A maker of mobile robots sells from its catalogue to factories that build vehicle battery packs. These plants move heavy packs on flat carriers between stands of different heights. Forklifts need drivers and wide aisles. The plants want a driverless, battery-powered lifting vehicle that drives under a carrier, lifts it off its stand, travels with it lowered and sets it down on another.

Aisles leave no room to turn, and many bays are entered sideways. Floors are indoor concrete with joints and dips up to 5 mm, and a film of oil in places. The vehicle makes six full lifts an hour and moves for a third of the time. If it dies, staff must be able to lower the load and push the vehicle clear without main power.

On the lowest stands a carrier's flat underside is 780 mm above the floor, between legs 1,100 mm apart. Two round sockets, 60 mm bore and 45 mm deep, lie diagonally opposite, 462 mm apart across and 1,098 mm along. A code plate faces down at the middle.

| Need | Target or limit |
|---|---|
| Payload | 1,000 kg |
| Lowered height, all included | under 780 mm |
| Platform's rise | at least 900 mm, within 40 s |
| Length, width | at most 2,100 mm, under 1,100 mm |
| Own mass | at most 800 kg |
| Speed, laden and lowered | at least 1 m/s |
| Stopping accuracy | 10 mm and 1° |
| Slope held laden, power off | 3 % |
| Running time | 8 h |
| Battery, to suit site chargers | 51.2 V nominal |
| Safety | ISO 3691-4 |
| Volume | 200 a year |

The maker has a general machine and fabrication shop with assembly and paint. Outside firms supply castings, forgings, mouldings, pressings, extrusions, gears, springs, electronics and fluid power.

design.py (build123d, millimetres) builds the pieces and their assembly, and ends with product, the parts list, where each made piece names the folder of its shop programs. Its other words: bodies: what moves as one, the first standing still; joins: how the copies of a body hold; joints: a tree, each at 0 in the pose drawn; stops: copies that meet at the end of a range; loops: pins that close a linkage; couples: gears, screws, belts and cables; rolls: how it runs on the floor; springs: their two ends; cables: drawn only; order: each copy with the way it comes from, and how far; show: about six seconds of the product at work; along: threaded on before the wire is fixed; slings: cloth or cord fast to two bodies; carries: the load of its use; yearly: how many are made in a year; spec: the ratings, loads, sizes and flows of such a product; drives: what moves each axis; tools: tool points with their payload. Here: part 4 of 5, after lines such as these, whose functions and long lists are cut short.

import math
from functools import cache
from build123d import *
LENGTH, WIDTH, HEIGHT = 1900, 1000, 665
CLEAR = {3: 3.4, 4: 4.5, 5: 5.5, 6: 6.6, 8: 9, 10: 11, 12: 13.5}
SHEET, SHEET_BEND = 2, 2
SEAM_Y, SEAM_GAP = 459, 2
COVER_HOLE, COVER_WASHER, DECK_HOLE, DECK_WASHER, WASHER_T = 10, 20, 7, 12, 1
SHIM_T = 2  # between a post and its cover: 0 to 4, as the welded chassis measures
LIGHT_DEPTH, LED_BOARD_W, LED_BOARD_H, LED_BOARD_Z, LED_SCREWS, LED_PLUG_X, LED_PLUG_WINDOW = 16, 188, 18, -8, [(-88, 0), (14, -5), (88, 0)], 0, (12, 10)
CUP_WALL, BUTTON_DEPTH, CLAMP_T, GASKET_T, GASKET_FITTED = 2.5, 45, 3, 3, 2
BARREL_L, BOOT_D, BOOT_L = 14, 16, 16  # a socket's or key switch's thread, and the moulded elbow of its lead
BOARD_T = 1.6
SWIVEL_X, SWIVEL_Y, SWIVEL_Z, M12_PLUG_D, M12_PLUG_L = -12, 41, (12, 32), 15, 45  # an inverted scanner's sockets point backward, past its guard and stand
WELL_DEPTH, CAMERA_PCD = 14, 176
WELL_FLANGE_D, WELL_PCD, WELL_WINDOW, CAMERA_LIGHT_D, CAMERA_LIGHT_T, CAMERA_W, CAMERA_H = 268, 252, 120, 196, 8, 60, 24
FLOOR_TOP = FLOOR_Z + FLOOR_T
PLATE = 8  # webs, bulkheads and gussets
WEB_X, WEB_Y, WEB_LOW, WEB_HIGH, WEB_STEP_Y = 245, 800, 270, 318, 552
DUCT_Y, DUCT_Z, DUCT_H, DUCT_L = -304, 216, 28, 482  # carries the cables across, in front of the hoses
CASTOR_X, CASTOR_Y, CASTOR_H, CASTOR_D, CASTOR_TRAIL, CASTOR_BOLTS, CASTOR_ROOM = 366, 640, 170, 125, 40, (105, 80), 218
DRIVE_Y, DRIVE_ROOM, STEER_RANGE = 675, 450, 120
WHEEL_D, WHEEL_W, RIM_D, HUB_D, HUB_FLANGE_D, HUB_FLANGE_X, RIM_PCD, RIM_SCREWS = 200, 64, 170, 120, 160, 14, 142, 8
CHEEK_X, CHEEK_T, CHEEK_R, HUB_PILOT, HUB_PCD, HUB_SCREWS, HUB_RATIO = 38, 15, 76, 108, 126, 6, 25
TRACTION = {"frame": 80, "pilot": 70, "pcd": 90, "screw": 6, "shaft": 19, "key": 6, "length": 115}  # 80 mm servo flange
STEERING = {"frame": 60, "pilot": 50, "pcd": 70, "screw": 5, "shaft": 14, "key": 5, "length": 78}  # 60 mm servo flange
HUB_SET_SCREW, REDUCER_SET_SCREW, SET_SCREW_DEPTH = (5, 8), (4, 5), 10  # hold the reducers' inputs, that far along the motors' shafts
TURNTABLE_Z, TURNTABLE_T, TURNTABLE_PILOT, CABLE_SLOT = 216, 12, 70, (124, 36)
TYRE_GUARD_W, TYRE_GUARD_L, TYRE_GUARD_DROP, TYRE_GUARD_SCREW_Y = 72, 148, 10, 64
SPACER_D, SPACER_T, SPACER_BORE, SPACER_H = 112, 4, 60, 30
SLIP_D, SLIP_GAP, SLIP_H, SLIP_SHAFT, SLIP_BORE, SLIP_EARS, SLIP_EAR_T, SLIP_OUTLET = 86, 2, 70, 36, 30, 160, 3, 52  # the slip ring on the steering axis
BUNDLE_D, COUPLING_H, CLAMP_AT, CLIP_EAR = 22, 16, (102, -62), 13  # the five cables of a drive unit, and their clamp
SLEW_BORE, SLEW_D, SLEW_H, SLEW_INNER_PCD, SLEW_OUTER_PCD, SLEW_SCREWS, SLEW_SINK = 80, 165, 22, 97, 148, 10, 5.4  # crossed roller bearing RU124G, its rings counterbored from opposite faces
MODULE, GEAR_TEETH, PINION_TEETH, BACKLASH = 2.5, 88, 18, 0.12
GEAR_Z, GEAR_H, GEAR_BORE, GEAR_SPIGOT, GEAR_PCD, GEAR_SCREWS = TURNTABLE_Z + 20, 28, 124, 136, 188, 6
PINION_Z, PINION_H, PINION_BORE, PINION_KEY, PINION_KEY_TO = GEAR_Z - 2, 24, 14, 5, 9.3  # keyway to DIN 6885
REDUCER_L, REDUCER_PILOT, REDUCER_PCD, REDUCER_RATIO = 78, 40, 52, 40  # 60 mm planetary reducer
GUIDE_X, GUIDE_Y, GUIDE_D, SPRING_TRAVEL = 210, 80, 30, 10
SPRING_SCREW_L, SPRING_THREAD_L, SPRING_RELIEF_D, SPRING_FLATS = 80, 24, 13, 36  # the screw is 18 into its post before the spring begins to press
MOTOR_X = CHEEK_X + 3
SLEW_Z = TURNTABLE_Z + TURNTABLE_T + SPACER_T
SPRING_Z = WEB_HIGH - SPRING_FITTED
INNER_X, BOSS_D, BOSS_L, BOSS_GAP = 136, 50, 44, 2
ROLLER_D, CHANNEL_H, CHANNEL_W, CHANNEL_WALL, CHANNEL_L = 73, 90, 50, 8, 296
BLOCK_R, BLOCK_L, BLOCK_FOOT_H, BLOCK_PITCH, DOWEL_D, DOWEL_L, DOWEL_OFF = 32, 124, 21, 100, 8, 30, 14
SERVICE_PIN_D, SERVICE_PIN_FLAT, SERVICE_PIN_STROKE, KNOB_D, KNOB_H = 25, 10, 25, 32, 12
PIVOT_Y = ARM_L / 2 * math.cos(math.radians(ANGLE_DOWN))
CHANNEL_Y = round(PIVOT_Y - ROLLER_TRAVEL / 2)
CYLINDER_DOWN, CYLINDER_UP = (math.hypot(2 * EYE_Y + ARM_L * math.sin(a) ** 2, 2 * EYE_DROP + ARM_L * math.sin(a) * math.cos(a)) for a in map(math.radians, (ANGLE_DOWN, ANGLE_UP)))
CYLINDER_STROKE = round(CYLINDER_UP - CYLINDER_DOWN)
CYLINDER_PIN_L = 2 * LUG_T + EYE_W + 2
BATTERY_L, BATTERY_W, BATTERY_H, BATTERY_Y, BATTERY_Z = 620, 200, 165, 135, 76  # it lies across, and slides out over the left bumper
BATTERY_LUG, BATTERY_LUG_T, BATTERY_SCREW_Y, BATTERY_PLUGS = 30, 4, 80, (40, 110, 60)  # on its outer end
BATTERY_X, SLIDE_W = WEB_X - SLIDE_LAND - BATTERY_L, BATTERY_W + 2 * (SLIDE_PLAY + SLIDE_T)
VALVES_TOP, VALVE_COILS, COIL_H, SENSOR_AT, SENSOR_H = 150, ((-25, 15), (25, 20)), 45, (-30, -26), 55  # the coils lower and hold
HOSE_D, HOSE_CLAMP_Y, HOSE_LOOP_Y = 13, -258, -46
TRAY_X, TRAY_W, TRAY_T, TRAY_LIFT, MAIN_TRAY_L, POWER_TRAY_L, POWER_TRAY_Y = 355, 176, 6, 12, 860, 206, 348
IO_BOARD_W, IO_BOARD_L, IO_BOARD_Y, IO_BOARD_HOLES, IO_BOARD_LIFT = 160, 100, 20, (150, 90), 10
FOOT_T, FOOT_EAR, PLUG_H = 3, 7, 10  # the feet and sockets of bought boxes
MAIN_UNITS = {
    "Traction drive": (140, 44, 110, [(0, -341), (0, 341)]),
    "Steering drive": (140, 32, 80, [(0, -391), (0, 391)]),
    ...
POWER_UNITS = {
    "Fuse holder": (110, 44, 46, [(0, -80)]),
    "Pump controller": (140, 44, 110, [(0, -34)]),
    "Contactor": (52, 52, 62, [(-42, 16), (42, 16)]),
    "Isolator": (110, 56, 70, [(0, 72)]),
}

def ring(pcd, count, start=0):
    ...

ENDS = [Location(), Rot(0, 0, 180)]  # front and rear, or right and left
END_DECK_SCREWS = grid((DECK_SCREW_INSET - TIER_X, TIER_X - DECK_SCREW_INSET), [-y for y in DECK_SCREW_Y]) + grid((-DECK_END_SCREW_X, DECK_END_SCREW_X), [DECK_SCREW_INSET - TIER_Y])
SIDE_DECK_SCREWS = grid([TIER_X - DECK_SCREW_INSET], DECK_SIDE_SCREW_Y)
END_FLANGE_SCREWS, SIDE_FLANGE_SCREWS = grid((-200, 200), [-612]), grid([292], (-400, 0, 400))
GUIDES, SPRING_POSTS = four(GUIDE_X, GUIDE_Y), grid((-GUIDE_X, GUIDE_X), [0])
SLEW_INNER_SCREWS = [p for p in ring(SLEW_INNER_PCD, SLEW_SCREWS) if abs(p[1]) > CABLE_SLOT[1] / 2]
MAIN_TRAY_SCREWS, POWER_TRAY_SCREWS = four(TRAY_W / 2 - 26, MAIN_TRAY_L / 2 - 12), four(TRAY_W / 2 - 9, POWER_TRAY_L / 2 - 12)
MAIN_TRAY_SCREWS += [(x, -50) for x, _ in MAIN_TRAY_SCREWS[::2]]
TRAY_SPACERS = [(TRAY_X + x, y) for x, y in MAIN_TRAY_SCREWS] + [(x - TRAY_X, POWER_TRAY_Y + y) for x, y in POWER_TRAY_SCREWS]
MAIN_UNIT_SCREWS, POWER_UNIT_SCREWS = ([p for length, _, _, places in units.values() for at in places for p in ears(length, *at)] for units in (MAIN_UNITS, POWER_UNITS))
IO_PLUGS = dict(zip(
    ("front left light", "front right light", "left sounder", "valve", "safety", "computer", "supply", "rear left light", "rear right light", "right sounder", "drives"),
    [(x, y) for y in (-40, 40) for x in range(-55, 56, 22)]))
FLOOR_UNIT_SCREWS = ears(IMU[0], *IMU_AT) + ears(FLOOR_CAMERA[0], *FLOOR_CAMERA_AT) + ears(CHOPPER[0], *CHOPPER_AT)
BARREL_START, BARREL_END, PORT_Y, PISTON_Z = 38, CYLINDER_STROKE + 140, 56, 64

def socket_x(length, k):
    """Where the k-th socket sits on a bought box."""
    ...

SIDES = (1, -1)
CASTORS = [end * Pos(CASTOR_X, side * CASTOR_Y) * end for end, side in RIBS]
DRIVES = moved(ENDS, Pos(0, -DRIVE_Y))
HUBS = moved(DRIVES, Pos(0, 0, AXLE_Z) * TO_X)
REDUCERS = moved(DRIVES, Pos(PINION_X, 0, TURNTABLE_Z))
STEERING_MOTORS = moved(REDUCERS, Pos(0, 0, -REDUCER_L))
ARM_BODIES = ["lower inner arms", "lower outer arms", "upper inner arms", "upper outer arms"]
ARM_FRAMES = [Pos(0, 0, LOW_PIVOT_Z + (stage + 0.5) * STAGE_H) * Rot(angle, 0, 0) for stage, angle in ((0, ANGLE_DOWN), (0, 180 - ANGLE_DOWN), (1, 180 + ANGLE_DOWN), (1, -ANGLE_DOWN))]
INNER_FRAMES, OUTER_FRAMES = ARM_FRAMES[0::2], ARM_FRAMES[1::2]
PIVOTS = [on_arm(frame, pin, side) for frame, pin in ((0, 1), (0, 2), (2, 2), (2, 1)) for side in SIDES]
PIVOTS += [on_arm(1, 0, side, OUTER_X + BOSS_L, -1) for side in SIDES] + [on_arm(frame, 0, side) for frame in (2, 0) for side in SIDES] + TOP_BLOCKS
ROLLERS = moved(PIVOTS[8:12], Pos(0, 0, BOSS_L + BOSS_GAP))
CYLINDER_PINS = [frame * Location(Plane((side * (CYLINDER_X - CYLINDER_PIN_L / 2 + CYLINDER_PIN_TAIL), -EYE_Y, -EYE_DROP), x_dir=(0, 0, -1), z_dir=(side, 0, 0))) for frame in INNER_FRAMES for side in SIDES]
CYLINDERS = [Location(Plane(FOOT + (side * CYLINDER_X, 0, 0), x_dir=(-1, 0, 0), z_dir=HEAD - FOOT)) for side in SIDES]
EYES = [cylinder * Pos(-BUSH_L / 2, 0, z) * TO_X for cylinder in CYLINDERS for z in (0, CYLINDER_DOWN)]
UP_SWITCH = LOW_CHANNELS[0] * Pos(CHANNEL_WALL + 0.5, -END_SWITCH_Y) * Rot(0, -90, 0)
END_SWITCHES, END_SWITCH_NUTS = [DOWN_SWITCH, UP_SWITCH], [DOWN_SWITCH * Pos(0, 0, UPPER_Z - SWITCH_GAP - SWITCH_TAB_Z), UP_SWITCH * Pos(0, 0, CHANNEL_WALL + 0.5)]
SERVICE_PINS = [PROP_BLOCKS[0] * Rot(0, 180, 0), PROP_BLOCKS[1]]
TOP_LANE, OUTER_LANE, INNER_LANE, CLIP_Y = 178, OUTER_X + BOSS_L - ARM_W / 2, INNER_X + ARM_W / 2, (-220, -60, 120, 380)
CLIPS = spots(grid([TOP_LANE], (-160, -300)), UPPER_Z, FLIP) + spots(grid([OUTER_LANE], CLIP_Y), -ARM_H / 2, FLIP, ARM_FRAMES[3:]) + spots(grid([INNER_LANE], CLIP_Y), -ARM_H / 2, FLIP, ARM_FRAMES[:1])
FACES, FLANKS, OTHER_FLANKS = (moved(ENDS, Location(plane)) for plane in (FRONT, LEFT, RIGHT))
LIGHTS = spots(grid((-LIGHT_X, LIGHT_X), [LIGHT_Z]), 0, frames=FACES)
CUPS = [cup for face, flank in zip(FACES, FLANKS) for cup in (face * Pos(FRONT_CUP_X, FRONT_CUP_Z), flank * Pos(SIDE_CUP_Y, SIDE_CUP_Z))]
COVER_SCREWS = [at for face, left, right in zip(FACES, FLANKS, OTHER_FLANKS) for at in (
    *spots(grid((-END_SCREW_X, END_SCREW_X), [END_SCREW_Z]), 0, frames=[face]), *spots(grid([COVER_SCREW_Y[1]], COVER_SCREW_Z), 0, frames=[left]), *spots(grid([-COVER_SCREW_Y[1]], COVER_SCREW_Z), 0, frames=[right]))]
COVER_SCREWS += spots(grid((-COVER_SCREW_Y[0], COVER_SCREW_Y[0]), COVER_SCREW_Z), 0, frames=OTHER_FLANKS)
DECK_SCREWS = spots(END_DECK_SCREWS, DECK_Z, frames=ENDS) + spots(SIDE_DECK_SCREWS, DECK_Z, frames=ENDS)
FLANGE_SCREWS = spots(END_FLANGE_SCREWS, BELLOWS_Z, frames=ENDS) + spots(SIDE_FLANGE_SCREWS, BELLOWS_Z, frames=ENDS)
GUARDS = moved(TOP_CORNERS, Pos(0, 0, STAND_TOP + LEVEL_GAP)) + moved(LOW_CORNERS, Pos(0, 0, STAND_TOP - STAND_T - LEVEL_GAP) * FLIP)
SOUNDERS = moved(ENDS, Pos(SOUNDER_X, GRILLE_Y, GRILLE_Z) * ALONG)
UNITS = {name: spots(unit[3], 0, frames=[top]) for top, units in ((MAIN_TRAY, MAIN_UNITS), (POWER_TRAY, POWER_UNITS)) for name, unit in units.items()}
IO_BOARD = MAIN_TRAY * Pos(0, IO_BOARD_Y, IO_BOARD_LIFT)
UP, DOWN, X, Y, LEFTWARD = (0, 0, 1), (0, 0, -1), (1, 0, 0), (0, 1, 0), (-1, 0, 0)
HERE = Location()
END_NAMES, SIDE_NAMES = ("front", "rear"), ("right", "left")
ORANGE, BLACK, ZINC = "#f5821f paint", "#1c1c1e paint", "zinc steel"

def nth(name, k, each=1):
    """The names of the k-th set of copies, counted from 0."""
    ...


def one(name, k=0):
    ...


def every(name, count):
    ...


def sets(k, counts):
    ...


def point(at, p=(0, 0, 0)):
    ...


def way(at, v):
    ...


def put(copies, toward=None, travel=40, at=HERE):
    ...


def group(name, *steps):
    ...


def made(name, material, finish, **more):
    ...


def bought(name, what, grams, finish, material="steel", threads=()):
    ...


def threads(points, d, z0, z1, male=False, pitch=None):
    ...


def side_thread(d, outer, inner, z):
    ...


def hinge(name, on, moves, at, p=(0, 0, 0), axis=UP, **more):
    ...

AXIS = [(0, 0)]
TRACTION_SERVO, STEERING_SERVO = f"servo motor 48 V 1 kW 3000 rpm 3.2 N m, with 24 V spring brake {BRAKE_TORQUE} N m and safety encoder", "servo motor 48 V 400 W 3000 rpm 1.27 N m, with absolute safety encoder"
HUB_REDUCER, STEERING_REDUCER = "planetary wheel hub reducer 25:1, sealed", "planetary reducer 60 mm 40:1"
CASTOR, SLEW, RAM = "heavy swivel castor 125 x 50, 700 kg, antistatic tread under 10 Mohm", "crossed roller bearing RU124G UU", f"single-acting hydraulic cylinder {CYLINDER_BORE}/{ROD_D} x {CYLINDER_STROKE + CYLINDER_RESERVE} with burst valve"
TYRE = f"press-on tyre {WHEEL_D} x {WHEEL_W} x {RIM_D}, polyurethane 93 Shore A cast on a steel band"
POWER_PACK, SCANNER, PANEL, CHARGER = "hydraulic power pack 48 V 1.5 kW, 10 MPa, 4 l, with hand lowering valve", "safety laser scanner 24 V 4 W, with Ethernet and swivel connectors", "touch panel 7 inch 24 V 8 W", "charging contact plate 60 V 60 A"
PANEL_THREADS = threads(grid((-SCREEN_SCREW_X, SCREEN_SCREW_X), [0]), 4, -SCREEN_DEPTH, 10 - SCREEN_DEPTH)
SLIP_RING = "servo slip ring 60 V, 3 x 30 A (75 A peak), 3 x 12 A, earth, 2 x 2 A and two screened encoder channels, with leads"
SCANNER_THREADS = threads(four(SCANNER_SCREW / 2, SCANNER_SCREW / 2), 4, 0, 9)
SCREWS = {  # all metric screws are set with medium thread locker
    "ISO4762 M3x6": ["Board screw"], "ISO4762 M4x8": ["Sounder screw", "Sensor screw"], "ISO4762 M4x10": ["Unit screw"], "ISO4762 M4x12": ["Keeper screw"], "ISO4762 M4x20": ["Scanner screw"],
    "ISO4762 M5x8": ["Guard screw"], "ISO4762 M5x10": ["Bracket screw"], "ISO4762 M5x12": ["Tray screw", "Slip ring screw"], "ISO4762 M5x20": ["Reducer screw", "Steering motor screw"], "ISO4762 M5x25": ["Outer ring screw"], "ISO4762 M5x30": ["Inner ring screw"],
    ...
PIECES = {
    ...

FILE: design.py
    **made("Guide post", "hardened shaft steel", "steel"),
    **made("Spring", "spring steel", "blackened steel"),
    **made("Locating pin", "stainless steel 303", "stainless steel"),
    **made("Camera well", "aluminium 3003-H14", BLACK),
    **made("Upper bellows flange", "aluminium 5052-H32", BLACK),
    **made("Main tray", "aluminium 5052-H32", "aluminium"),
    **made("Power tray", "aluminium 5052-H32", "aluminium"),
    **made("Front pad", "rubber NBR", "#232325 rubber"),
    **made("Rear pad", "rubber NBR", "#232325 rubber"),
    **made("Stop cup", "ABS", "black plastic"),
    **made("Light housing", "ABS", "black plastic"),
    **made("Light lens", "acrylic", "#46d21e plastic"),
    **made("Antenna window", "acrylic", "#2a2a2c plastic"),
    **made("Light board", "FR4", "white plastic"),
    **made("IO board", "FR4", "green plastic"),

    **bought("Bumper", "pressure-sensitive safety edge 26 x 18, self-adhesive, made up to length", 1300, "black rubber", "rubber EPDM"),
    **bought("Bellows", "pleated lift-table bellows 1200 x 570, coated polyester", 5500, "#161617 fabric", "fabric"),
    **bought("Castor plate", CASTOR, 1600, ZINC), **bought("Castor fork", CASTOR, 1100, ZINC), **bought("Castor wheel", CASTOR, 1900, "#b5441e plastic"),
    **bought("Tyre", TYRE, 560, "#d9541e plastic", "polyurethane"), **bought("Tyre band", TYRE, 820, "steel"),
    **bought("Ball bushing", "linear ball bushing KH3050 PP, 30 x 40 x 50, sealed and greased", 95, "steel"),
    **bought("Slip ring stator", SLIP_RING, 800, "black anodised aluminium", "aluminium"), **bought("Slip ring rotor", SLIP_RING, 400, "aluminium", "aluminium"),
    **bought("Slip ring coupling", f"rubber bush for a {SPACER_BORE} mm bore and a {SLIP_SHAFT} mm shaft", 35, "black rubber", "rubber EPDM"),
    **bought("Hose clamp", f"rubber-lined P-clip {HOSE_D} mm", 12, ZINC),
    **bought("Cable clamp", f"rubber-lined P-clip {BUNDLE_D} mm", 18, ZINC),
    **bought("Hub reducer drum", HUB_REDUCER, 2900, "blackened steel", threads=threads(ring(RIM_PCD, RIM_SCREWS), 6, HUB_FLANGE_X, HUB_FLANGE_X + 10)),
    **bought("Hub reducer carrier", HUB_REDUCER, 3900, "blackened steel", threads=threads(ring(HUB_PCD, HUB_SCREWS), 8, CHEEK_X, 25) + threads(ring(TRACTION["pcd"], 4, 45), 6, MOTOR_X, MOTOR_X - 13)),
    **bought("Hub reducer sun", HUB_REDUCER, 290, "steel", threads=side_thread(HUB_SET_SCREW[0], 18, TRACTION["shaft"] / 2, MOTOR_X - SET_SCREW_DEPTH)),
    **bought("Traction motor", TRACTION_SERVO, 2300, BLACK), **bought("Traction rotor", TRACTION_SERVO, 900, "steel"),
    **bought("Traction brake", TRACTION_SERVO, 750, "dark grey paint"), **bought("Traction encoder", TRACTION_SERVO, 150, "black plastic"),
    **bought("Steering reducer", STEERING_REDUCER, 900, "aluminium", threads=threads(ring(REDUCER_PCD, 4, 45), 5, 0, -10) + threads(ring(STEERING["pcd"], 4, 45), 5, -REDUCER_L, 12 - REDUCER_L)),
    **bought("Steering reducer output", STEERING_REDUCER, 180, "steel", threads=threads(AXIS, 5, PINION_Z + PINION_H - TURNTABLE_Z - 0.5, PINION_Z + PINION_H - TURNTABLE_Z - 13)),
    **bought("Steering reducer sun", STEERING_REDUCER, 100, "steel", threads=side_thread(REDUCER_SET_SCREW[0], 13, STEERING["shaft"] / 2, SET_SCREW_DEPTH - REDUCER_L)),
    **bought("Steering motor", STEERING_SERVO, 900, BLACK), **bought("Steering rotor", STEERING_SERVO, 350, "steel"), **bought("Steering encoder", STEERING_SERVO, 100, "black plastic"),
    **bought("Steering bearing inner ring", SLEW, 900, "steel"), **bought("Steering bearing outer ring", SLEW, 1720, "steel"),
    **bought("Pinion washer", "mudguard washer 5.3 x 22 x 1.5", 4, ZINC), **bought("Locating pin washer", "heavy washer 8.4 x 30 x 4", 20, ZINC),
    **bought("Proximity switch", "inductive proximity switch M12 24 V, range 4 mm", 30, "nickel", "brass", threads(AXIS, 12, 0, 56, True, 1)),
    **bought("Switch nut", "lock nut M12 x 1", 4, "nickel", "brass", threads(AXIS, 12, 0, 4, False, 1)),
    **bought("Pivot bush", "PTFE-lined wrapped bush 30 x 34 x 40", 60, "bronze", "bronze"),
    **bought("Thrust washer", "PTFE-lined thrust washer 30 x 48 x 1.5", 12, "bronze", "bronze"),
    **bought("Cylinder barrel", RAM, 7000, BLACK), **bought("Cylinder rod", RAM, 7000, "chrome"),
    **bought("Valve block", POWER_PACK, 5500, "aluminium", "aluminium", threads([SENSOR_AT], 14, VALVES_TOP, VALVES_TOP - 15, pitch=1.5)),
    **bought("Pressure sensor", "two-channel safety pressure transmitter 16 MPa 24 V, M14 x 1.5", 110, "stainless steel", threads=threads(AXIS, 14, 0, -11, True, 1.5)),
    **bought("Pump motor", POWER_PACK, 9000, BLACK), **bought("Oil tank", POWER_PACK, 4800, "#d8d4c4 plastic", "HDPE"), **bought("Lowering knob", POWER_PACK, 90, "#c0281e plastic"),
    **bought("Battery", "LiFePO4 battery 51.2 V 75 Ah with protection, thermistors, switched charging socket and CAN", 42000, "#30507a paint"),
    **bought("Traction drive", "servo drive 48 V 30 A, 75 A peak, with two-channel safe torque off and encoder output", 800, "dark grey paint", "aluminium"),
    **bought("Steering drive", "servo drive 48 V 12 A, 30 A peak, with two-channel safe torque off and encoder output", 450, "dark grey paint", "aluminium"),
    **bought("Navigation computer", "fanless navigation computer with Wi-Fi 24 V 35 W", 1300, "aluminium", "aluminium"),
    **bought("Safety controller", "modular safety controller 24 V 10 W, PL d, with motion monitoring, analogue inputs and test-pulsed 2 A outputs", 900, "yellow plastic", "PC"),
    **bought("Ethernet switch", "Ethernet switch 16 ports 24 V 8 W, three of the ports with fused passive PoE", 600, "#3a6ea5 paint"),
    **bought("Converter", "DC-DC converter 48 V to 24 V 300 W", 700, "aluminium", "aluminium"),
    **bought("Brake chopper", "brake chopper 60 V 80 A with resistor 0.75 ohm 200 W, 5 kJ a stop", 1100, "aluminium", "aluminium"),
    **bought("Bus block", "fused two-pole distribution block 60 V 250 A", 650, "grey plastic", "PBT-GF30"),
    **bought("Brake release unit", "brake release unit 24 V 2 A, with a standby battery of 2 Ah, its charger and a force-guided changeover relay", 850, "grey plastic", "PC"),
    **bought("Release switch", "key switch 22 mm, spring-returned, two contacts 24 V, with an angled lead", 50, "black plastic", "PA6", threads(AXIS, 22, 0, -BARREL_L, True, 1.5)),
    **bought("Pump controller", "pump motor controller 48 V 80 A with enable input", 900, "dark grey paint", "aluminium"),
    **bought("Contactor", "DC contactor 60 V 250 A with precharge and mirror contact, coil 24 V", 480, "black plastic", "PBT-GF30"),
    **bought("Isolator", "two-pole battery isolator 80 V 250 A with lockable rotary handle", 750, "#c0281e plastic", "PBT-GF30"),
    **bought("Main switch", "rotary switch 22 mm, 60 V 16 A: off, on, and a spring-returned reset", 45, "black plastic", "PA6", threads(AXIS, 22, 0, -26, True, 1.5)),
    **bought("Fuse holder", "fuse holder with fuses 80 V 160 A and 10 A", 250, "black plastic", "PBT-GF30"),
    **bought("Inertial sensor", "inertial sensor 24 V, CAN", 120, "#b03020 paint", "aluminium"),
    **bought("Floor camera", "floor code camera with light 24 V 6 W", 450, BLACK, "aluminium"),
    **bought("Code camera", "code camera with ring light 24 V 6 W", 600, BLACK, "aluminium", threads(ring(CAMERA_PCD, 4, 45), 6, 0, -CAMERA_LIGHT_T)),
    **bought("Draw-wire encoder", "two-channel safety draw-wire encoder 1500 mm 24 V", 400, "aluminium", "aluminium"),
    **bought("Scanner", SCANNER, 380, "#28282a paint", "aluminium", SCANNER_THREADS), **bought("Scanner optics", SCANNER, 60, "#101012 plastic", "PC"),
    **bought("Low scanner", SCANNER, 380, "#28282a paint", "aluminium", SCANNER_THREADS + [{"male": True, "d": 12, "pitch": 1, "from": [SWIVEL_X, SWIVEL_Y, z], "to": [SWIVEL_X - 10, SWIVEL_Y, z]} for z in SWIVEL_Z]),
    **bought("Scanner plug", "straight coded plug M12 x 1, moulded on its lead", 15, "black plastic", "TPU", threads(AXIS, 12, 0, 10.5, pitch=1)),
    **bought("Screen", PANEL, 520, "#242426 plastic", "ABS", PANEL_THREADS), **bought("Screen glass", PANEL, 60, "#3a3a3e plastic", "glass"),
    **bought("Charging block", CHARGER, 900, "#242426 plastic", "PA6-GF30", PANEL_THREADS), **bought("Charging contact", CHARGER, 150, "copper", "copper"),
    **bought("Stop button", "emergency stop button 22 mm, two break contacts 24 V", 60, "#e01f26 plastic", "PA6", threads(AXIS, 22, 0, -BUTTON_DEPTH, True, 1.5)),
    **bought("Service socket", "Ethernet panel socket 22 mm with flap and an angled lead", 35, "#202024 plastic", "PA6", threads(AXIS, 22, 0, -BARREL_L, True, 1.5)),
    **bought("Panel nut", "panel nut M22 x 1.5", 4, "black plastic", "PA6", threads(AXIS, 22, 0, -6, False, 1.5)),
    **bought("Antenna", "self-adhesive Wi-Fi antenna", 25, "black plastic", "ABS"),
    **bought("Sounder", "voice sounder 24 V 3 W", 160, "light grey plastic", "ABS"),
    **bought("Screw cap", "press-on cap for M5 button heads with washers", 2, "#f5821f plastic", "LDPE"),
    **bought("Tray spacer", "hexagon spacer M5 x 12, male-female", 5, ZINC, threads=threads(AXIS, 5, 0, -5, True) + threads(AXIS, 5, TRAY_LIFT, 3)),
    **bought("Guard spacer", "hexagon spacer M5 x 10, male-female", 4, ZINC, threads=threads(AXIS, 5, 0, -5, True) + threads(AXIS, 5, TYRE_GUARD_DROP, 3)),
    **bought("Cover screw", f"button head screw ISO 7380 M5 x 12 with captive washer {COVER_WASHER} x {WASHER_T}", 5, "blackened steel", threads=threads(AXIS, 5, 0, WASHER_T - 12, True)),
    **{k: v for name in ("Deck screw", "Lower flange screw") for k, v in bought(name, f"button head screw ISO 7380 M4 x 10 with captive washer {DECK_WASHER} x {WASHER_T}", 2, "blackened steel", threads=threads(AXIS, 4, 0, WASHER_T - 10, True)).items()},
    **bought("Cover shim", f"self-adhesive shim washer {CLEAR[5]} x {COVER_WASHER} x {SHIM_T}, from a set in steps of 0.5", 5, ZINC),
    **bought("Board spacer", "hexagon spacer M3 x 10, male-female", 2, "brass", "brass", threads(AXIS, 3, 0, -5, True) + threads(AXIS, 3, IO_BOARD_LIFT, 3)),
    **{k: v for name, length in (("Bay liner", 690), ("Rear liner", 490), ("Gate liner", 360)) for k, v in bought(name, f"rubber edge channel for 8 mm plate, {length} long", length // 25, "black rubber", "rubber EPDM").items()},
    **bought("Cable clip", "self-adhesive cable clip 6 mm", 1, "black plastic", "PA6"),
    **bought("Panel gasket", "self-adhesive soft sponge gasket 3 thick for a 192 x 128 cut-out", 2, "black rubber", "EPDM foam"),
    "Clinch nut": {"bought": "CLINCH M4"},
    "Block dowel": {"bought": f"ISO2338 {DOWEL_D}x{DOWEL_L}"},
    **{name: {"bought": size, "finish": "blackened steel"} for size, names in SCREWS.items() for name in names},
}

BODIES, JOINS, JOINTS, COUPLES, DRIVEN, SPRINGS, STOPS, ORDER = {"chassis": [one("Floor plate")]}, [], [], [], [], [], [], []


def join(kind, first, *others):
    JOINS.extend([first, other, kind] for other in others)


# Chassis: MIG fillet welds
WEB_NAMES = [one("Web"), one("Left web")]
for k, web in enumerate(WEB_NAMES):
    join("weld", one("Floor plate"), web, one("Bulkhead", k), one("Bumper rail", k), one("Notch wall", k))
    join("weld", web, *every("Bulkhead", 2), one("Battery slide"))
    join("weld", one("Bumper rail", k), *nth("End post", k, 2))
join("weld", one("Bulkhead"), one("Cable duct"))
for k in range(4):
    join("weld", WEB_NAMES[k % 2], one("Outrigger", k), one("Castor shelf", k), one("Gusset", k), one("Seat bar", k), one("Seat bar", 4 + k))
    join("weld", one("Outrigger", k), one("Floor plate"), one("Castor shelf", k), one("Side post", k))
    join("weld", one("Castor shelf", k), one("Gusset", k))
ORDER += [
    group("chassis", put(one("Floor plate")), put(WEB_NAMES, UP, 320), *[put(every(name, count), UP, 320) for name, count in (("Bulkhead", 2), ("Cable duct", 1), ("Outrigger", 4), ("Castor shelf", 4), ("Gusset", 4), ("Seat bar", 8), ("Notch wall", 2))],
          put(one("Battery slide"), LEFTWARD, WIDTH), put(every("Bumper rail", 2), DOWN, 40), put(every("Side post", 4), UP, 280), put(every("End post", 4), UP, 60)),
    put("@chassis"),
    put(every("Bumper", 2), DOWN, 40),
]
for name, plates, toward in (("Bay liner", WEB_NAMES, X), ("Rear liner", WEB_NAMES, X), ("Gate liner", every("Outrigger", 4), Y)):
    for k, plate in enumerate(plates):
        join("glue", plate, one(name, k))
    ORDER.append(put(every(name, len(plates)), toward, 12))

for k, castor in enumerate(CASTORS):
    fork, wheel = f"castor {k + 1} fork", f"castor {k + 1} wheel"
    BODIES |= {fork: nth("Castor fork", k), wheel: nth("Castor wheel", k)}
    JOINTS += [hinge(f"castor {k + 1} swivel", "chassis", fork, castor, (0, 0, CASTOR_H - 20)), hinge(wheel, fork, wheel, castor, (0, CASTOR_TRAIL, CASTOR_D / 2), X)]
    ORDER += [put(sets(k, {"Castor plate": 1, "Castor fork": 1, "Castor wheel": 1}), DOWN, 140), put(nth("Castor screw", k, 4), DOWN, 150)]

# Drive units
for k, (end, at, hub) in enumerate(zip(END_NAMES, DRIVES, HUBS)):
    sprung, fork, wheel, rotor, pinion, small_rotor = (f"{end} {name}" for name in ("drive plate", "wheel fork", "wheel", "traction rotor", "pinion", "steering rotor"))
    spring, steer, drive = (f"{end} {name}" for name in ("suspension", "steering", "traction"))
    BODIES |= {
        sprung: sets(k, {"Drive plate": 1, "Guide sleeve": 4, "Ball bushing": 8, "Spring seat": 2, "Steering gear": 1, "Gear screw": GEAR_SCREWS, "Steering bearing outer ring": 1, "Outer ring screw": SLEW_SCREWS,
                         "Steering stop": 2, "Stop screw": 2, "Proximity switch": 1, "Switch nut": 1, "Cable clamp": 1, "Cable clamp screw": 1, "Slip ring stator": 1, "Slip ring screw": 2}),
        fork: sets(k, {"Turntable": 1, "Wheel cheek": 1, "Bearing spacer": 1, "Steering bearing inner ring": 1, "Inner ring screw": len(SLEW_INNER_SCREWS), "Hub reducer carrier": 1, "Hub screw": HUB_SCREWS, "Traction motor": 1,
                       "Traction brake": 1, "Traction encoder": 1, "Traction motor screw": 4, "Steering reducer": 1, "Reducer screw": 4, "Steering motor": 1, "Steering encoder": 1, "Steering motor screw": 4,
                       "Slip ring coupling": 1, "Slip ring rotor": 1, "Tyre guard": 1, "Guard spacer": 2, "Guard screw": 2}),
        wheel: sets(k, {"Tyre": 1, "Tyre band": 1, "Wheel rim": 1, "Rim screw": RIM_SCREWS, "Hub reducer drum": 1}),
        rotor: sets(k, {"Traction rotor": 1, "Hub reducer sun": 1, "Hub set screw": 1}),
        pinion: sets(k, {"Steering pinion": 1, "Steering reducer output": 1, "Pinion washer": 1, "Pinion screw": 1}),
        small_rotor: sets(k, {"Steering rotor": 1, "Steering reducer sun": 1, "Reducer set screw": 1}),
    }
    join("weld", one("Turntable", k), one("Wheel cheek", k))
    join("press", one("Wheel rim", k), one("Tyre band", k))
    join("press", one("Slip ring coupling", k), one("Bearing spacer", k), one("Slip ring rotor", k))
    for n in range(4 * k, 4 * k + 4):
        join("weld", one("Guide sleeve", n), one("Drive plate", k), one("Spring seat", n // 2))
        join("press", one("Guide sleeve", n), *nth("Ball bushing", n, 2))
    JOINTS += [
        {"name": spring, "type": "slide", "on": "chassis", "moves": sprung, "at": point(at, (GUIDE_X, GUIDE_Y, SPRING_Z)), "axis": list(UP), "range": [-SPRING_TRAVEL, SPRING_TRAVEL]},
        hinge(steer, sprung, fork, at, (0, 0, SLEW_Z + SLEW_H / 2), range=[-STEER_RANGE, STEER_RANGE]),
        hinge(drive, fork, wheel, HERE, point(hub), X),
        hinge(rotor, fork, rotor, HERE, point(hub, (0, 0, MOTOR_X)), X),
        hinge(pinion, fork, pinion, REDUCERS[k]),
        hinge(small_rotor, fork, small_rotor, STEERING_MOTORS[k]),
    ]
    COUPLES += [
        {"follows": rotor, "drive": drive, "ratio": -HUB_RATIO, "between": [one("Hub reducer sun", k), one("Hub reducer drum", k)], "unit": True},
        {"follows": pinion, "drive": steer, "ratio": GEAR_TEETH / PINION_TEETH, "between": [one("Steering pinion", k), one("Steering gear", k)], "planet": True},
        {"follows": small_rotor, "drive": pinion, "ratio": REDUCER_RATIO, "between": [one("Steering reducer sun", k), one("Steering reducer output", k)], "unit": True},
    ]
    DRIVEN += [
        {"joint": drive, "by": [one("Traction motor", k), one("Traction rotor", k)], "rated": 72, "peak": 200, "speed": 690, "brake": True},
        {"joint": steer, "by": [one("Steering motor", k), one("Steering rotor", k)], "rated": 150, "peak": 250, "speed": 90},
    ]
    SPRINGS += [{"copy": copy, "from": [sprung, point(at, (*p, SPRING_Z))], "to": ["chassis", point(at, (*p, WEB_HIGH))]} for copy, p in zip(nth("Spring", k, 2), SPRING_POSTS)]
    STOPS += [{"joint": spring, "at": -SPRING_TRAVEL, "between": [one("Spring seat", 2 * k), one("Spring post", 2 * k)]}, {"joint": spring, "at": SPRING_TRAVEL, "between": [one("Guide sleeve", 4 * k), one("Bridge plate", k)]}]
    ORDER += [
        group(fork, put(one("Turntable", k)), put(one("Wheel cheek", k), DOWN, 30)),
        group(wheel, put(one("Wheel rim", k)), put(sets(k, {"Tyre": 1, "Tyre band": 1}), DOWN, 70, hub)),
        group(f"{end} steering ring", put(one("Steering gear", k)), put(sets(k, {"Steering bearing outer ring": 1, "Steering bearing inner ring": 1}), DOWN, 30), put(nth("Outer ring screw", k, SLEW_SCREWS), DOWN, 40)),
        group(sprung, put(one("Drive plate", k)), put(nth("Guide sleeve", k, 4), UP, 110), put(nth("Spring seat", k, 2), DOWN, 40), put(nth("Ball bushing", k, 8)[::2], DOWN, 60), put(nth("Ball bushing", k, 8)[1::2], UP, 60),
              put(nth("Steering stop", k, 2), DOWN, 100), put(nth("Stop screw", k, 2), UP, 60), put(one("Proximity switch", k), UP, 80), put(one("Switch nut", k), UP, 40)),
        group(spring, put(f"@{sprung}"), put(nth("Guide post", k, 4), UP, 160), put(nth("Spring", k, 2), UP, 120), put(nth("Spring post", k, 2), DOWN, 160), put(one("Bridge plate", k), UP, 20),
              put(nth("Spring screw", k, 2), UP, SPRING_SCREW_L + 10), put(nth("Post screw", k, 4), UP, 40)),  # the two long screws are wound down in turn
        group(f"{end} drive unit",
              put(f"@{fork}"), put(nth("Guard spacer", k, 2), DOWN, 200), put(one("Tyre guard", k), DOWN, 200), put(nth("Guard screw", k, 2), DOWN, 200),
              put(sets(k, {"Hub reducer carrier": 1, "Hub reducer drum": 1, "Hub reducer sun": 1}), DOWN, 260, hub), put(nth("Hub screw", k, HUB_SCREWS), UP, 70, hub),
              put(sets(k, {"Traction motor": 1, "Traction rotor": 1, "Traction brake": 1, "Traction encoder": 1}), UP, 90, hub), put(nth("Traction motor screw", k, 4), UP, 200, hub), put(one("Hub set screw", k), DOWN, 80),
              put(f"@{wheel}", DOWN, 220, hub), put(nth("Rim screw", k, RIM_SCREWS), DOWN, 220, hub),
              put(sets(k, {"Steering reducer": 1, "Steering reducer output": 1, "Steering reducer sun": 1}), DOWN, 260), put(nth("Reducer screw", k, 4), UP, 50),
              put(sets(k, {"Steering motor": 1, "Steering rotor": 1, "Steering encoder": 1}), DOWN, 170), put(nth("Steering motor screw", k, 4), DOWN, 150), put(one("Reducer set screw", k), (-1, 0, 0), 60, at),
              put(one("Bearing spacer", k), UP, 40), put(f"@{end} steering ring", UP, 40), put(nth("Inner ring screw", k, len(SLEW_INNER_SCREWS)), UP, 60),
              put(one("Steering pinion", k), UP, 40), put(one("Pinion washer", k), UP, 20), put(one("Pinion screw", k), UP, 30),
              put(f"@{spring}", UP, 120), put(nth("Gear screw", k, GEAR_SCREWS), UP, 100), put(one("Slip ring coupling", k), UP, 100),
              put(sets(k, {"Slip ring stator": 1, "Slip ring rotor": 1}), UP, 100), put(nth("Slip ring screw", k, 2), UP, 80), put(one("Cable clamp", k), UP, 80), put(one("Cable clamp screw", k), UP, 80)),
        put(f"@{end} drive unit", UP, 350), put(nth("Bridge screw", k, 4), UP, 60),
    ]

# Power pack, trays and floor units
MAIN_BOXES, POWER_BOXES = ([copy for name in units for copy in every(name, len(UNITS[name]))] for units in (MAIN_UNITS, POWER_UNITS))
UNIT_SCREWS = every("Unit screw", len(MAIN_UNIT_SCREWS + POWER_UNIT_SCREWS))


def on_trays(name):
    """The power tray's fasteners come in under a seat bar."""
    copies, main = every(name, len(TRAY_SPACERS)), len(MAIN_TRAY_SCREWS)
    return [put(copies[:main], UP, 320), {"put": copies[main:], "path": [[0, 0, 150], [-20, 0, 0], [0, 0, 170]]}]


ORDER += [
    put([one("Valve block"), one("Pump motor"), one("Oil tank"), one("Lowering knob")], UP, 320), put(every("Pack screw", 4) + [one("Pressure sensor")], UP, 320),
    put([one("Inertial sensor"), one("Floor camera"), one("Brake chopper")] + every("Hose clamp", 2), UP, 320), put(every("Sensor screw", len(FLOOR_UNIT_SCREWS)) + every("Hose clamp screw", 2), UP, 320),
    *on_trays("Tray spacer"),
    group("main tray", put(one("Main tray")), put(MAIN_BOXES, UP, 20), put(UNIT_SCREWS[:len(MAIN_UNIT_SCREWS)], UP, 150), put(every("Board spacer", 4), UP, 150), put(one("IO board"), UP, 150), put(every("Board screw", 4), UP, 150)),
    group("power tray", put(one("Power tray")), put(POWER_BOXES, UP, 20), put(UNIT_SCREWS[len(MAIN_UNIT_SCREWS):], UP, 150)),
    *[{"put": [f"@{name} tray"], "path": [[0, 0, 5], [side * 20, 0, 0], [0, 0, 300]]} for name, side in (("main", 1), ("power", -1))], *on_trays("Tray screw"),
    put(every("Sounder bracket", 2), UP, 320), put(every("Bracket screw", 4), UP, 320),
    *[step for k, at in enumerate(SOUNDERS) for step in (put(one("Sounder", k), UP, 70, at), put(nth("Sounder screw", k, 2), UP, 70, at))],
]

# Scissor lift. For each pair of pivots: the body and the seat of the bush on the keeper's side, then of the other bush.
LOWER_INNER, LOWER_OUTER, UPPER_INNER, UPPER_OUTER = ARM_BODIES
ROLLER_BODIES = [f"{level} {side} roller" for level in ("lower", "upper") for side in SIDE_NAMES]
ARMS = [nth(("Scissor arm", "Outer arm")[k % 2], k // 2, 2) for k in range(4)]
BODIES |= {body: ARMS[k] + nth("Arm boss", k, 6) + sets(k // 2, {"Tie boss": 2, "Tie tube": 1, "Tie screw": 2} if k % 2 else {"Cross tube": 2, "Cylinder lug": 4, "Cylinder pin": 2, "Pin set screw": 2}) for k, body in enumerate(ARM_BODIES)}
BODIES |= {body: nth("Roller", k) for k, body in enumerate(ROLLER_BODIES)}
BODIES["platform"] = [
    one("Upper plate"), *nth("Roller channel", 1, 2), *nth("Pivot block", 1, 2), *nth("Block screw", 1, 4), *nth("Block dowel", 1, 4), one("Wire anchor screw"), one("Camera well"), one("Code camera"), one("Platform"), one("Front pad"), one("Rear pad"), one("Upper bellows flange"),
    *sets(0, {"Side bar": 2, "Well screw": 4, "Camera screw": 4, "Platform screw": 8, "Locating pin": 2, "Locating pin washer": 2, "Locating pin screw": 2, "Upper flange screw": 8})]
CLIP_NAMES = iter(every("Cable clip", len(CLIPS)))
CLIPS_ON = {}
for body, piece, count in (("platform", one("Upper plate"), 2), (UPPER_OUTER, ARMS[3][0], len(CLIP_Y)), (LOWER_INNER, ARMS[0][0], len(CLIP_Y))):
    CLIPS_ON[body] = [next(CLIP_NAMES) for _ in range(count)]
    BODIES[body] += CLIPS_ON[body]
    join("glue", piece, *CLIPS_ON[body])


def in_arm(frame, pin):
    return [(ARM_BODIES[frame], one("Arm boss", 6 * frame + 3 * side + pin)) for side in range(2)]


def in_roller(level):
    return [(ROLLER_BODIES[2 * level + side], one("Roller", 2 * level + side)) for side in range(2)]


def in_block(level):
    return [(("chassis", "platform")[level], one("Pivot block", 2 * level + side)) for side in range(2)]


PIVOT_SEATS = [seats for first, second in ((in_arm(0, 1), in_arm(1, 1)), (in_arm(0, 2), in_arm(3, 2)), (in_arm(2, 2), in_arm(1, 2)), (in_arm(2, 1), in_arm(3, 1)),
                                           (in_arm(1, 0), in_roller(0)), (in_arm(2, 0), in_roller(1)), (in_arm(0, 0), in_block(0)), (in_block(1), in_arm(3, 0))) for seats in zip(first, second)]
PINS = every("Pivot pin", 14)[:8] + every("Roller pin", 2) + every("Pivot pin", 14)[8:]  # in the order of PIVOTS
BUSHING = {}  # the step that presses a bush into each seat
for k, (at, seats) in enumerate(zip(PIVOTS, PIVOT_SEATS)):
    BODIES[seats[0][0]] += [PINS[k]] + sets(k, {"Thrust washer": 1, "Keeper": 1, "Keeper screw": 2})
    for bush, (body, seat) in zip(nth("Pivot bush", k, 2), seats):
        BODIES[body].append(bush)
        join("press", seat, bush)
        BUSHING[seat] = put(bush, (math.copysign(1, at.position.X), 0, 0), 50)
EYE_BUSHES = every("Pivot bush", 2 * len(PIVOTS) + len(EYES))[-len(EYES):]

# An inner frame is welded whole, and then faced and bored from outside. An outer arm's thrust faces point inward, so it is faced and bored alone, and its frame is screwed together.
for k, (body, frame) in enumerate(zip(ARM_BODIES, ARM_FRAMES)):
    stage, outer = divmod(k, 2)
    for side, arm in enumerate(ARMS[k]):
        bosses = nth("Arm boss", 2 * k + side, 3) + nth("Tie boss", 2 * stage + side) * outer
        join("weld", arm, *bosses)
        ORDER.append(group(f"arm {2 * k + side + 1}", put(arm), put(bosses, X, 50)))
    arms = [put(f"@arm {2 * k + side + 1}", (SIDES[side], 0, 0), 20) for side in range(2)]
    if outer:
        steps = [put(one("Tie tube", stage)), *arms, *[put(one("Tie screw", 2 * stage + side), (SIDES[side], 0, 0), 70) for side in range(2)]]
    else:
        tubes, lugs = nth("Cross tube", stage, 2), nth("Cylinder lug", stage, 4)
        for arm in ARMS[k]:
            join("weld", arm, *tubes)
        join("weld", tubes[0], *lugs)
        ORDER.append(group(f"{body} fork", put(tubes[0]), put(lugs, (0, 0.7, -0.7), 40, frame)))  # bored in line before the arms close it in
        steps = [put(f"@{body} fork"), put(tubes[1], UP, 100), *arms]
    ORDER.append(group(body, *steps, *[BUSHING[seat] for seat in nth("Arm boss", k, 6)], *([put(CLIPS_ON[body], DOWN, 15, frame)] if body in CLIPS_ON else [])))
join("weld", one("Lift base"), *nth("Roller channel", 0, 2), *every("Rest post", 4), *every("Prop block", 2))
join("weld", one("Rest post", 3), one("Switch tab"))
join("weld", one("Upper plate"), *nth("Roller channel", 1, 2), *every("Side bar", 2))
for k in range(2):
    join("weld", one("Side bar", k), one("Roller channel", 2 + k))
for k, dowel in enumerate(every("Block dowel", 8)):
    join("press", dowel, one(("Lift base", "Upper plate")[k // 4]), one("Pivot block", k // 2 ^ 1))


def pinning(k, washer_from=UP):
    at = PIVOTS[k]
    return [put(one("Thrust washer", k), washer_from, 200), put(PINS[k], UP, 120, at), {"put": nth("Keeper", k), "path": [way(at, (6, 0, 0)), way(at, (0, 0, -26))]}, put(nth("Keeper screw", k, 2), DOWN, 20, at)]


def pinning_cylinders(level):
    pins = [{"put": nth("Cylinder pin", k), "path": [way(CYLINDER_PINS[k], (0, 0, -CYLINDER_PIN_L - 2)), [0, 0, 400]]} for k in (2 * level, 2 * level + 1)]
    return pins + [put(nth("Pin set screw", level, 2), DOWN, 40, INNER_FRAMES[level])]


ROLLER_CLEAR = CHANNEL_Y + CHANNEL_L / 2 + ROLLER_D / 2 + 2 - round(PIVOT_Y)  # draws the rollers out of their channels
ORDER += [
    *[group(body, put(one("Roller", k)), BUSHING[one("Roller", k)]) for k, body in enumerate(ROLLER_BODIES)],
    *[group(f"rest {k + 1}", put(one("Rest screw", k)), put(one("Rest nut", k), DOWN, 30)) for k in range(4)],
    *[group(f"pivot block {k + 1}", put(one("Pivot block", k)), BUSHING[one("Pivot block", k)]) for k in range(4)],
    *[group(f"{side} cylinder", put(sets(k, {"Cylinder barrel": 1, "Cylinder rod": 1})), put(EYE_BUSHES[2 * k:2 * k + 2], X, 60)) for k, side in enumerate(SIDE_NAMES)],
    group("scissors", put(f"@{LOWER_INNER}"), *[put(f"@{side} cylinder", UP, 250) for side in SIDE_NAMES], *pinning_cylinders(0),
          put(f"@{LOWER_OUTER}", UP, 350), put(f"@{UPPER_OUTER}", Y, 1150, ARM_FRAMES[0]), put(f"@{UPPER_INNER}", UP, 250), *pinning_cylinders(1),
          *[step for k in range(8) for step in pinning(k)],
          *[step for k in range(8, 12) for step in (put(f"@{ROLLER_BODIES[k - 8]}", Y, 120), *pinning(k, Y))]),
    group("lift base", put(one("Lift base")), put(nth("Roller channel", 0, 2) + every("Prop block", 2) + every("Rest post", 4), UP, 20), put(one("Switch tab"), UP, 30),
          put(["@pivot block 1"], UP, 20), put(["@pivot block 2"], UP, 20), put(nth("Block dowel", 0, 4), UP, 90), put(nth("Block screw", 0, 4), UP, 90),
          *[put(f"@rest {k + 1}", UP, 40) for k in range(4)], put(one("Proximity switch", 2), UP, 60), put(one("Proximity switch", 3), UP, 60, UP_SWITCH), *[put(one("Switch nut", 2 + k), UP, 60, at) for k, at in enumerate(END_SWITCHES)],
          *[put(one("Service pin", k), UP, 100, at) for k, at in enumerate(SERVICE_PINS)], put(every("Prop screw", 2), (0, -1, 0), 40), put(one("Draw-wire encoder"), UP, 20), put(nth("Sensor screw", 3, 2), UP, 90)),
    group("camera well", put(one("Camera well")), put(one("Code camera"), DOWN, 20), put(every("Camera screw", 4), UP, 30)),
    group("upper frame", put(one("Upper plate")), put(nth("Roller channel", 1, 2), DOWN, 20), put(every("Side bar", 2), DOWN, 100), put(["@pivot block 3"], DOWN, 100), put(["@pivot block 4"], DOWN, 100),
          put(nth("Block dowel", 1, 4), DOWN, 100), put(nth("Block screw", 1, 4), DOWN, 100), put("@camera well", DOWN, 100), put(every("Well screw", 4) + [one("Wire anchor screw")] + CLIPS_ON["platform"], DOWN, 100)),
    group("lift", put("@lift base"), {"put": ["@scissors"], "path": [[0, ROLLER_CLEAR, 0], [0, 0, 400]]}, *pinning(12, (0, -1, 0)), *pinning(13, (0, -1, 0)),
          {"put": ["@upper frame"], "path": [[0, -ROLLER_CLEAR, 0], [0, 0, 150]]}, *pinning(14, (0, -1, 0)), *pinning(15, (0, -1, 0))),
    put("@lift", UP, 100), put(every("Base screw", 8), UP, 420),
]

# The slots name the right rollers, and the left ones run in their channels likewise
LOOPS = [
    {"between": [UPPER_INNER, UPPER_OUTER], "at": point(ARM_FRAMES[2]), "axis": list(X)},
    {"between": ["chassis", ROLLER_BODIES[0]], "type": "slot", "along": list(Y), "at": point(ROLLERS[0], (0, 0, BOSS_L / 2)), "axis": list(X)},
    {"between": ["platform", ROLLER_BODIES[2]], "type": "slot", "along": list(Y), "at": point(ROLLERS[2], (0, 0, BOSS_L / 2)), "axis": list(X)},
]
JOINTS += [hinge(name, on, moves, HERE, (0, *point(PIVOTS[k])[1:]), X) for name, on, moves, k in (
    ("scissor foot", "chassis", LOWER_INNER, 12), ("lower crossing", LOWER_INNER, LOWER_OUTER, 0), ("front knee", LOWER_OUTER, UPPER_INNER, 4), ("rear knee", LOWER_INNER, UPPER_OUTER, 2), ("scissor head", UPPER_OUTER, "platform", 14))]
JOINTS += [hinge(body, (LOWER_OUTER, UPPER_INNER)[k // 2], body, HERE, point(ROLLERS[k], (0, 0, BOSS_L / 2)), X) for k, body in enumerate(ROLLER_BODIES)]
for k, (side, at) in enumerate(zip(SIDE_NAMES, CYLINDERS)):
    barrel, rod = f"{side} barrel", f"{side} rod"
    for body, copy, bush in zip((barrel, rod), sets(k, {"Cylinder barrel": 1, "Cylinder rod": 1}), EYE_BUSHES[2 * k:]):
        BODIES[body] = [copy, bush]
        join("press", copy, bush)
    JOINTS += [hinge(f"{side} cylinder foot", LOWER_INNER, barrel, HERE, point(at), X), {"name": f"{side} lift", "type": "slide", "on": barrel, "moves": rod, "at": point(at, (0, 0, BARREL_END)), "axis": way(at, UP), "range": [0, CYLINDER_STROKE]}]
    LOOPS.append({"between": [rod, UPPER_INNER], "at": point(at, (0, 0, CYLINDER_DOWN)), "axis": list(X)})
    # One pump feeds both cylinders, at 9 MPa rated and 10 MPa at the relief valve; the brake is the seat valve, which is shut without current
    DRIVEN.append({"joint": f"{side} lift", "by": [one("Cylinder barrel", k), one("Cylinder rod", k)], "rated": 28000, "peak": 31000, "speed": 17, "brake": True})
    STOPS.append({"joint": f"{side} lift", "at": 0, "between": [one("Upper plate"), one("Rest screw", 2 - 2 * k)]})

    # With the side panel off, a service pin is set from under the deck, outside the bellows; the platform sinks 24 onto it
    prop, pin, screw_name = f"{side} prop", one("Service pin", k), one("Prop screw", k)
    BODIES[prop] = [pin]
    JOINTS.append({"name": prop, "type": "slide", "on": "chassis", "moves": prop, "at": point(SERVICE_PINS[k]), "axis": way(SERVICE_PINS[k], DOWN), "range": [0, SERVICE_PIN_STROKE], "holds_by": [screw_name, pin]})
    STOPS += [{"joint": prop, "at": 0, "between": [pin, screw_name]}, {"joint": prop, "at": SERVICE_PIN_STROKE, "between": [pin, one("Prop block", k)]}]

# Scanners, covers, deck, bellows, platform and battery
for k, (at, scanner) in enumerate(zip(GUARDS, every("Scanner", 2) + every("Low scanner", 2))):
    ORDER += [
        group(f"scanner {k + 1}", put(one("Scanner stand", k)), put(nth("Levelling screw", k, 3), DOWN, 20, at), put(one("Scanner guard", k), X, 90, at), put([scanner, one("Scanner optics", k)], X, 90, at), put(nth("Scanner screw", k, 4), DOWN, 30, at)),
        put(f"@scanner {k + 1}", UP, 320), put(nth("Stand screw", k, 2), UP, 320),
    ]
ORDER += [put(nth("Scanner plug", k, 2), LEFTWARD, 15, at) for k, at in enumerate(GUARDS[2:])]
# The post behind each cover screw
POSTS = [one(name, k) for name, k in (("End post", 0), ("End post", 1), *[("Side post", k) for k in (1, 1, 2, 2)], ("End post", 2), ("End post", 3), *[("Side post", k) for k in (0, 0, 3, 3, 2, 2, 0, 0, 3, 3, 1, 1)])]
for k, post in enumerate(POSTS):
    join("glue", post, one("Cover shim", k))
ORDER += [put(nth("Cover shim", k, 2), UP, 20, at) for k, at in enumerate(COVER_SCREWS[::2])]
CLINCH_NUTS = iter(every("Clinch nut", len(DECK_SCREWS + FLANGE_SCREWS)))
SIDE_PANELS = [one("Side panel"), one("Left side panel")]
NUTS_IN = {sheet: [next(CLINCH_NUTS) for _ in holes] for sheets, holes in (
    (every("Tier rim", 2), END_DECK_SCREWS), (SIDE_PANELS, SIDE_DECK_SCREWS), (every("End deck", 2), END_FLANGE_SCREWS), (every("Side deck", 2), SIDE_FLANGE_SCREWS)) for sheet in sheets}
for sheet, nuts in NUTS_IN.items():
    join("press", sheet, *nuts)
for k, at in enumerate(LIGHTS):
    join("glue", one("Light housing", k), one("Light lens", k), one("Skirt", k // 2))  # a light bar is changed as a whole
    ORDER.append(group(f"light {k + 1}", put(one("Light housing", k)), put(one("Light board", k), UP, 20, at), put(nth("Light board screw", k, len(LED_SCREWS)), UP, 20, at), put(one("Light lens", k), UP, 10, at)))
for k, at in enumerate(CUPS):
    join("glue", one("Stop cup", k), one("Skirt", k // 2))
    ORDER.append(group(f"stop {k + 1}", put(one("Stop cup", k)), put(one("Stop button", k), UP, 70, at), put(one("Panel nut", k), DOWN, 40, at)))
for k, (end, face, flank) in enumerate(zip(END_NAMES, FACES, FLANKS)):
    join("weld", one("Shoulder", k), one("Skirt", k), one("Tier wall", k))  # TIG, ground flush outside
    join("weld", one("Tier wall", k), one("Tier rim", k))
    join("glue", one("Skirt", k), one("Panel gasket", k))
    join("glue", one("Antenna window", k), one("Skirt", k), one("Antenna", k))
    join("glue", one("Bumper", k), one("Bumper rail", k))
    ORDER += [
        group(f"{end} cover", put(one("Skirt", k)), put(one("Shoulder", k), UP, 20), put(one("Tier wall", k), UP, 20), put(one("Tier rim", k), UP, 20), put(NUTS_IN[one("Tier rim", k)], DOWN, 20), put(one("Panel gasket", k), UP, 10, face),
              put([one("Charging block"), *every("Charging contact", 2)] if k else [one("Screen"), one("Screen glass")], UP, 50, face), put(one("Panel clamp", k), DOWN, 50, face), put(nth("Clamp screw", k, 2), DOWN, 20, face),
              put(f"@light {2 * k + 1}", UP, 30, face), put(f"@light {2 * k + 2}", UP, 30, face), put(one("Antenna window", k), UP, 10, face), put(one("Antenna", k), DOWN, 30, face),
              put(f"@stop {2 * k + 1}", UP, 80, face), put(f"@stop {2 * k + 2}", UP, 80, flank), put(every("Service socket", 2) if k else [one("Release switch"), one("Main switch")], UP, 40, flank), put(nth("Panel nut", 2 + k, 2), DOWN, 40, flank)),
        put(f"@{end} cover", UP, 650),
    ]
for deck in every("End deck", 2) + every("Side deck", 2):
    ORDER += [group(deck.lower(), put(deck), put(NUTS_IN[deck], DOWN, 20)), put(f"@{deck.lower()}", UP, 330)]
join("glue", one("Bellows"), one("Lower bellows flange"), one("Upper bellows flange"))  # its hems hold by self-adhesive hook-and-loop tape, and peel off for service
join("glue", one("Screen"), one("Screen glass"))
join("glue", one("Charging block"), *every("Charging contact", 2))  # the unit comes with its contacts moulded in
join("glue", one("Platform"), one("Front pad"), one("Rear pad"))  # on tape, so that worn pads peel off
ORDER += [
    put(nth("Deck screw", 0, 2 * len(END_DECK_SCREWS)), UP, 330),
    put(one("Lower bellows flange"), UP, 330), put(every("Lower flange screw", len(FLANGE_SCREWS)), UP, 330),
    group("bellows", put(one("Bellows")), put(one("Upper bellows flange"), UP, 20)), put("@bellows", UP, 330),
    group("platform", put(one("Platform")), put(every("Locating pin", 2), UP, 20), put(every("Locating pin washer", 2), DOWN, 10), put(every("Locating pin screw", 2), DOWN, 30)),
    put("@platform", UP, 30), put(every("Platform screw", 8) + every("Upper flange screw", 8), UP, 70), put([one("Front pad"), one("Rear pad")], UP, 60),
    # With the left side panel off, the battery slides out of the standing vehicle onto a trolley
    put(one("Battery"), LEFTWARD, WIDTH / 2 + WEB_X + 10), put(every("Battery screw", 2), UP, 40),
]
for side, panel, end in zip(SIDE_NAMES, SIDE_PANELS, ENDS):
    ORDER += [group(f"{side} panel", put(panel), put(NUTS_IN[panel], DOWN, 20)), put(f"@{side} panel", X, 130, end)]
ORDER.append(put(every("Deck screw", len(DECK_SCREWS))[2 * len(END_DECK_SCREWS):], UP, 330))
for k, at in enumerate(COVER_SCREWS):
    join("press", one("Cover screw", k), one("Screw cap", k))
ORDER += [put(nth(name, k, 2), UP, 40, at) for name in ("Cover screw", "Screw cap") for k, at in enumerate(COVER_SCREWS[::2])]

# Supply rails, and what hangs on them. A cable holds both leads, except the single red and blue ones.
# 51.2 V, 104 A rated and 220 A for 3 s, in 35 mm2: battery, two-pole isolator, 160 A fuse, two contactors in series, bus block. Minus goes from the isolator to the bus block.
#   From the bus block: 2 traction drives (22 A, 65 A peak, 2 x 6 mm2, fused 40 A), 2 steering drives (10 A, 25 A peak, 2 x 2.5 mm2, 20 A), pump controller (40 A, 10 mm2, 63 A),
#   and the brake chopper (2 x 6 mm2), which takes the 1.2 kJ of a laden stop when the battery is full or the contactors are open.
#   A motor cable (traction 3 x 4 mm2, steering 3 x 1 mm2, screened) and an encoder cable go from each drive to the slip ring on its steering axis, and on to the motor, so that steering moves no cable.
#   The charging contacts (56.8 V, 40 A, 10 mm2) go to the battery's charging socket, which stays dead until the battery finds the charger's voltage on it.
# 24 V, 12 A: the converter has its plus from a 10 A fuse between isolator and contactors, and its minus from the bus block. The main switch turns it on; it supplies the IO board.
#   The IO board fuses each branch: computer with screen, switch and cameras (2.7 A, fused 4 A), safety controller with all that it feeds (3.3 A, 5 A), the drives' logic (1.1 A, 2 A).
#   It switches 4 light bars (40 mA each), 2 sounders (0.13 A each) and the proportional lowering valve (0.8 A), each behind a resettable fuse. No safety function passes through it.
# The safety controller reads, on two channels each, 4 stop buttons, 2 bumpers, 4 scanners, the 4 motor encoders (handed on by their drives), the draw-wire encoder and the pressure sensor,
#   and checks the lift's 2 end switches against the wire. It has a cable and test-pulsed outputs of its own to each of these, and all are safe without current:
#   the 2 contactor coils, each with its mirror contact read back; both safe-torque-off channels of the 4 drives; the 2 spring brakes (0.5 A each, by way of the release unit); the pump's enable; the holding valve (0.8 A).
#   A scanner's field: the drives ramp down at 0.5 m/s2 under watch of the encoders, then torque goes off and the brakes close; the contactors stay in.
#   Laden, that needs a friction of 0.22 at full droop, and 1.6 m from full speed. The upright scanners see all round; the low ones add 229 degrees each near the floor,
#   and the vehicle starts sideways, or turns on the spot, at 0.1 m/s, from which it stops within the bumper's travel.
#   A button, a bumper, a missed ramp or a fault: torque off, brakes, pump and holding valve at once, and both contactors open. The brakes stop the laden vehicle in 1 m, and hold it on 5 %.
#   The main switch has the reset, which a contactor that hasn't opened bars.
#   Off its rests the lift limits the speed to 0.3 m/s, and drives and brakes to gentle ramps: 74 J of motion, against 550 J to tip the raised load sideways.
#   Pressure and height give the load; over 1100 kg the pump stops at any height, and the platform can only be lowered.
# A dead vehicle is freed from its left side, with no cover off. While the key switch is held, the release unit changes both brakes over to its standby battery, which the converter
#   keeps charged, and tells the safety controller, which keeps torque off; the vehicle is then pushed with 150 N, or 300 N laden. The knob in the side panel lowers the lift.
# Each steering drive reads its home switch. CAN joins computer, IO board, drives, pump controller, battery and inertial sensor.
# Ethernet joins computer, safety controller, the 4 scanners and the service sockets and, with 24 V on spare pairs, only the screen and the 2 cameras.
#   The Ethernet switch has a supply lead of its own (1.2 A, 2 x 0.5 mm2) from the IO board's plug for the computer's branch.
CABLES = []
POWER, SIGNAL, SAFETY, DATA, RED, BLUE = "#e8701a rubber", "#55585c rubber", "#e0c020 rubber", "#2f8f4e rubber", "#c0281e rubber", "#1e3fa0 rubber"
LEAD, POLES = 12, ((RED, -4), (BLUE, 4))  # a battery lead's diameter; a pair of single leads, and how far each lies off the middle


def bends(radius, *route):
    """A way along the corners of route, as bodies, points and directions. A body's name holds for the corners after it."""
    body, corners = "chassis", []
    for item in route:
        if isinstance(item, str):
            body = item
        else:
            corners.append((body, Vector(*item)))
    legs = [b - a for (_, a), (_, b) in zip(corners, corners[1:])]
    through = [(*corners[0], legs[0].normalized())]
    for (body, at), before, after in zip(corners[1:], legs, legs[1:]):
        back = max(radius * math.tan(math.radians(before.get_angle(after)) / 2), radius / 4)
        through += [(body, at - before.normalized() * back, before.normalized()), (body, at + after.normalized() * back, after.normalized())]
    return through + [(*corners[-1], legs[-1].normalized())]


def lay(d, finish, through):
    CABLES.append({"d": d, "finish": finish, "through": [[body, [round(v, 2) for v in at], [round(v, 4) for v in toward]] for body, at, toward in through]})


def radius_of(d):
    return 3.2 * d if d > 7 else 4 * d


def cable(d, finish, *route):
    lay(d, finish, bends(radius_of(d), *route))


def strand(spine, offset):
    """A cable's way in a bundle, offset from the bundle's middle."""
    through, before = [], spine[0][2]
    for body, at, toward in spine:
        if before.get_angle(toward) > 0.01:
            offset = offset.rotate(Axis((0, 0, 0), before.cross(toward)), before.get_angle(toward))
        through.append((body, at + offset, toward))
        before = toward
    return through


def socket(name, k, copy=0, aside=0):
    length, _, height, _ = (MAIN_UNITS | POWER_UNITS)[name]
    return point(UNITS[name][copy], (socket_x(length, k), aside, height + PLUG_H))


def safety(k, row):
    """One of the safety controller's plugs, in six rows from the front."""
    return socket("Safety controller", k, aside=14 * row - 35)


def network(k, row):
    return socket("Ethernet switch", k, aside=12 * row - 12)


def plug(name, aside=0):
    x, y = IO_PLUGS[name]
    return point(IO_BOARD, (x + aside, y, BOARD_T))


def rise(at, z):
    return [at, (at[0], at[1], z)]


def drop(at, z):
    return rise(at, z)[::-1]


def across(start, y, z):
    """Through the webs' windows, from the bay that start lies in to the other."""
    return [(math.copysign(WEB_X + 2 * PLATE, start[0]) * side, y, z) for side in (1, -1)]


def link(d, finish, a, b, z, y=None):
    """From socket to socket at height z; with y, from one bay to the other."""
    cable(d, finish, *rise(a, z), *(across(a, y, z) if y else []), *drop(b, z))


def gate(start, end, x, z, y=340):
    """From a socket in the right bay through an outrigger's window. x is as seen from that end; y is where it crosses to the left bay."""
    inner, outer = (point(ENDS[end], (x, -SEAM_Y + step, z)) for step in (25, -30))
    lane = math.copysign(y, inner[1])
    return rise(start, z) + ([] if inner[0] > 0 else [(WEB_X + 2 * PLATE, lane, z), (inner[0], lane, z)]) + [inner, outer]


def seen_from(frame, *points):
    return [point(frame, p) for p in points]


def from_battery(x, z, y):
    """Rearward out of the battery's socket box; x and z from its outer upper edge."""
    x, z = BATTERY_X - BATTERY_PLUGS[0] + x, BATTERY_Z + BATTERY_H - z
    return [(x, BATTERY_Y + BATTERY_PLUGS[1] / 2, z), (x, y, z)]


def on_floor(unit, at, k):
    """The k-th socket of a box on the floor plate."""
    return (at[0] + socket_x(unit[0], k), at[1], FLOOR_TOP + unit[2] + PLUG_H)


def lane(k):
    """How far from the middle the k-th cable lies in the duct."""
    return 8 + 6 * k - DUCT_Y


def behind(frame, depth, run=30):
    return seen_from(frame, (0, 0, -depth - run), (0, 0, -depth))

def to_flank(start, end, x, y):
    """Toward the two small fittings in an end cover's flank."""
    return gate(start, end, x, CROSSING_Z, y) + seen_from(ENDS[end], (x, -590, CROSSING_Z))


def elbow(frame):
    """Down into the elbow of a socket or key switch."""
    depth = BARREL_L + BOOT_L / 2
    return seen_from(frame, (0, 31, -depth - 40), (0, 31, -depth), (0, BOOT_D / 2 + 1, -depth))


CROSSING_Z = DUCT_Z + SHEET + 3

# 51.2 V
cable(LEAD, RED, *from_battery(8, 12, 330), *drop(socket("Isolator", 0, aside=8), 229))
cable(LEAD, BLUE, *from_battery(30, 12, 330), *drop(socket("Isolator", 1, aside=8), 229))
link(LEAD, RED, socket("Isolator", 3, aside=-8), socket("Fuse holder", 3), 250)
link(LEAD, RED, socket("Fuse holder", 2), socket("Contactor", 0, 1, -6), 240)
link(LEAD, RED, socket("Contactor", 1, 1, 6), socket("Contactor", 1, 0, 6), 184)
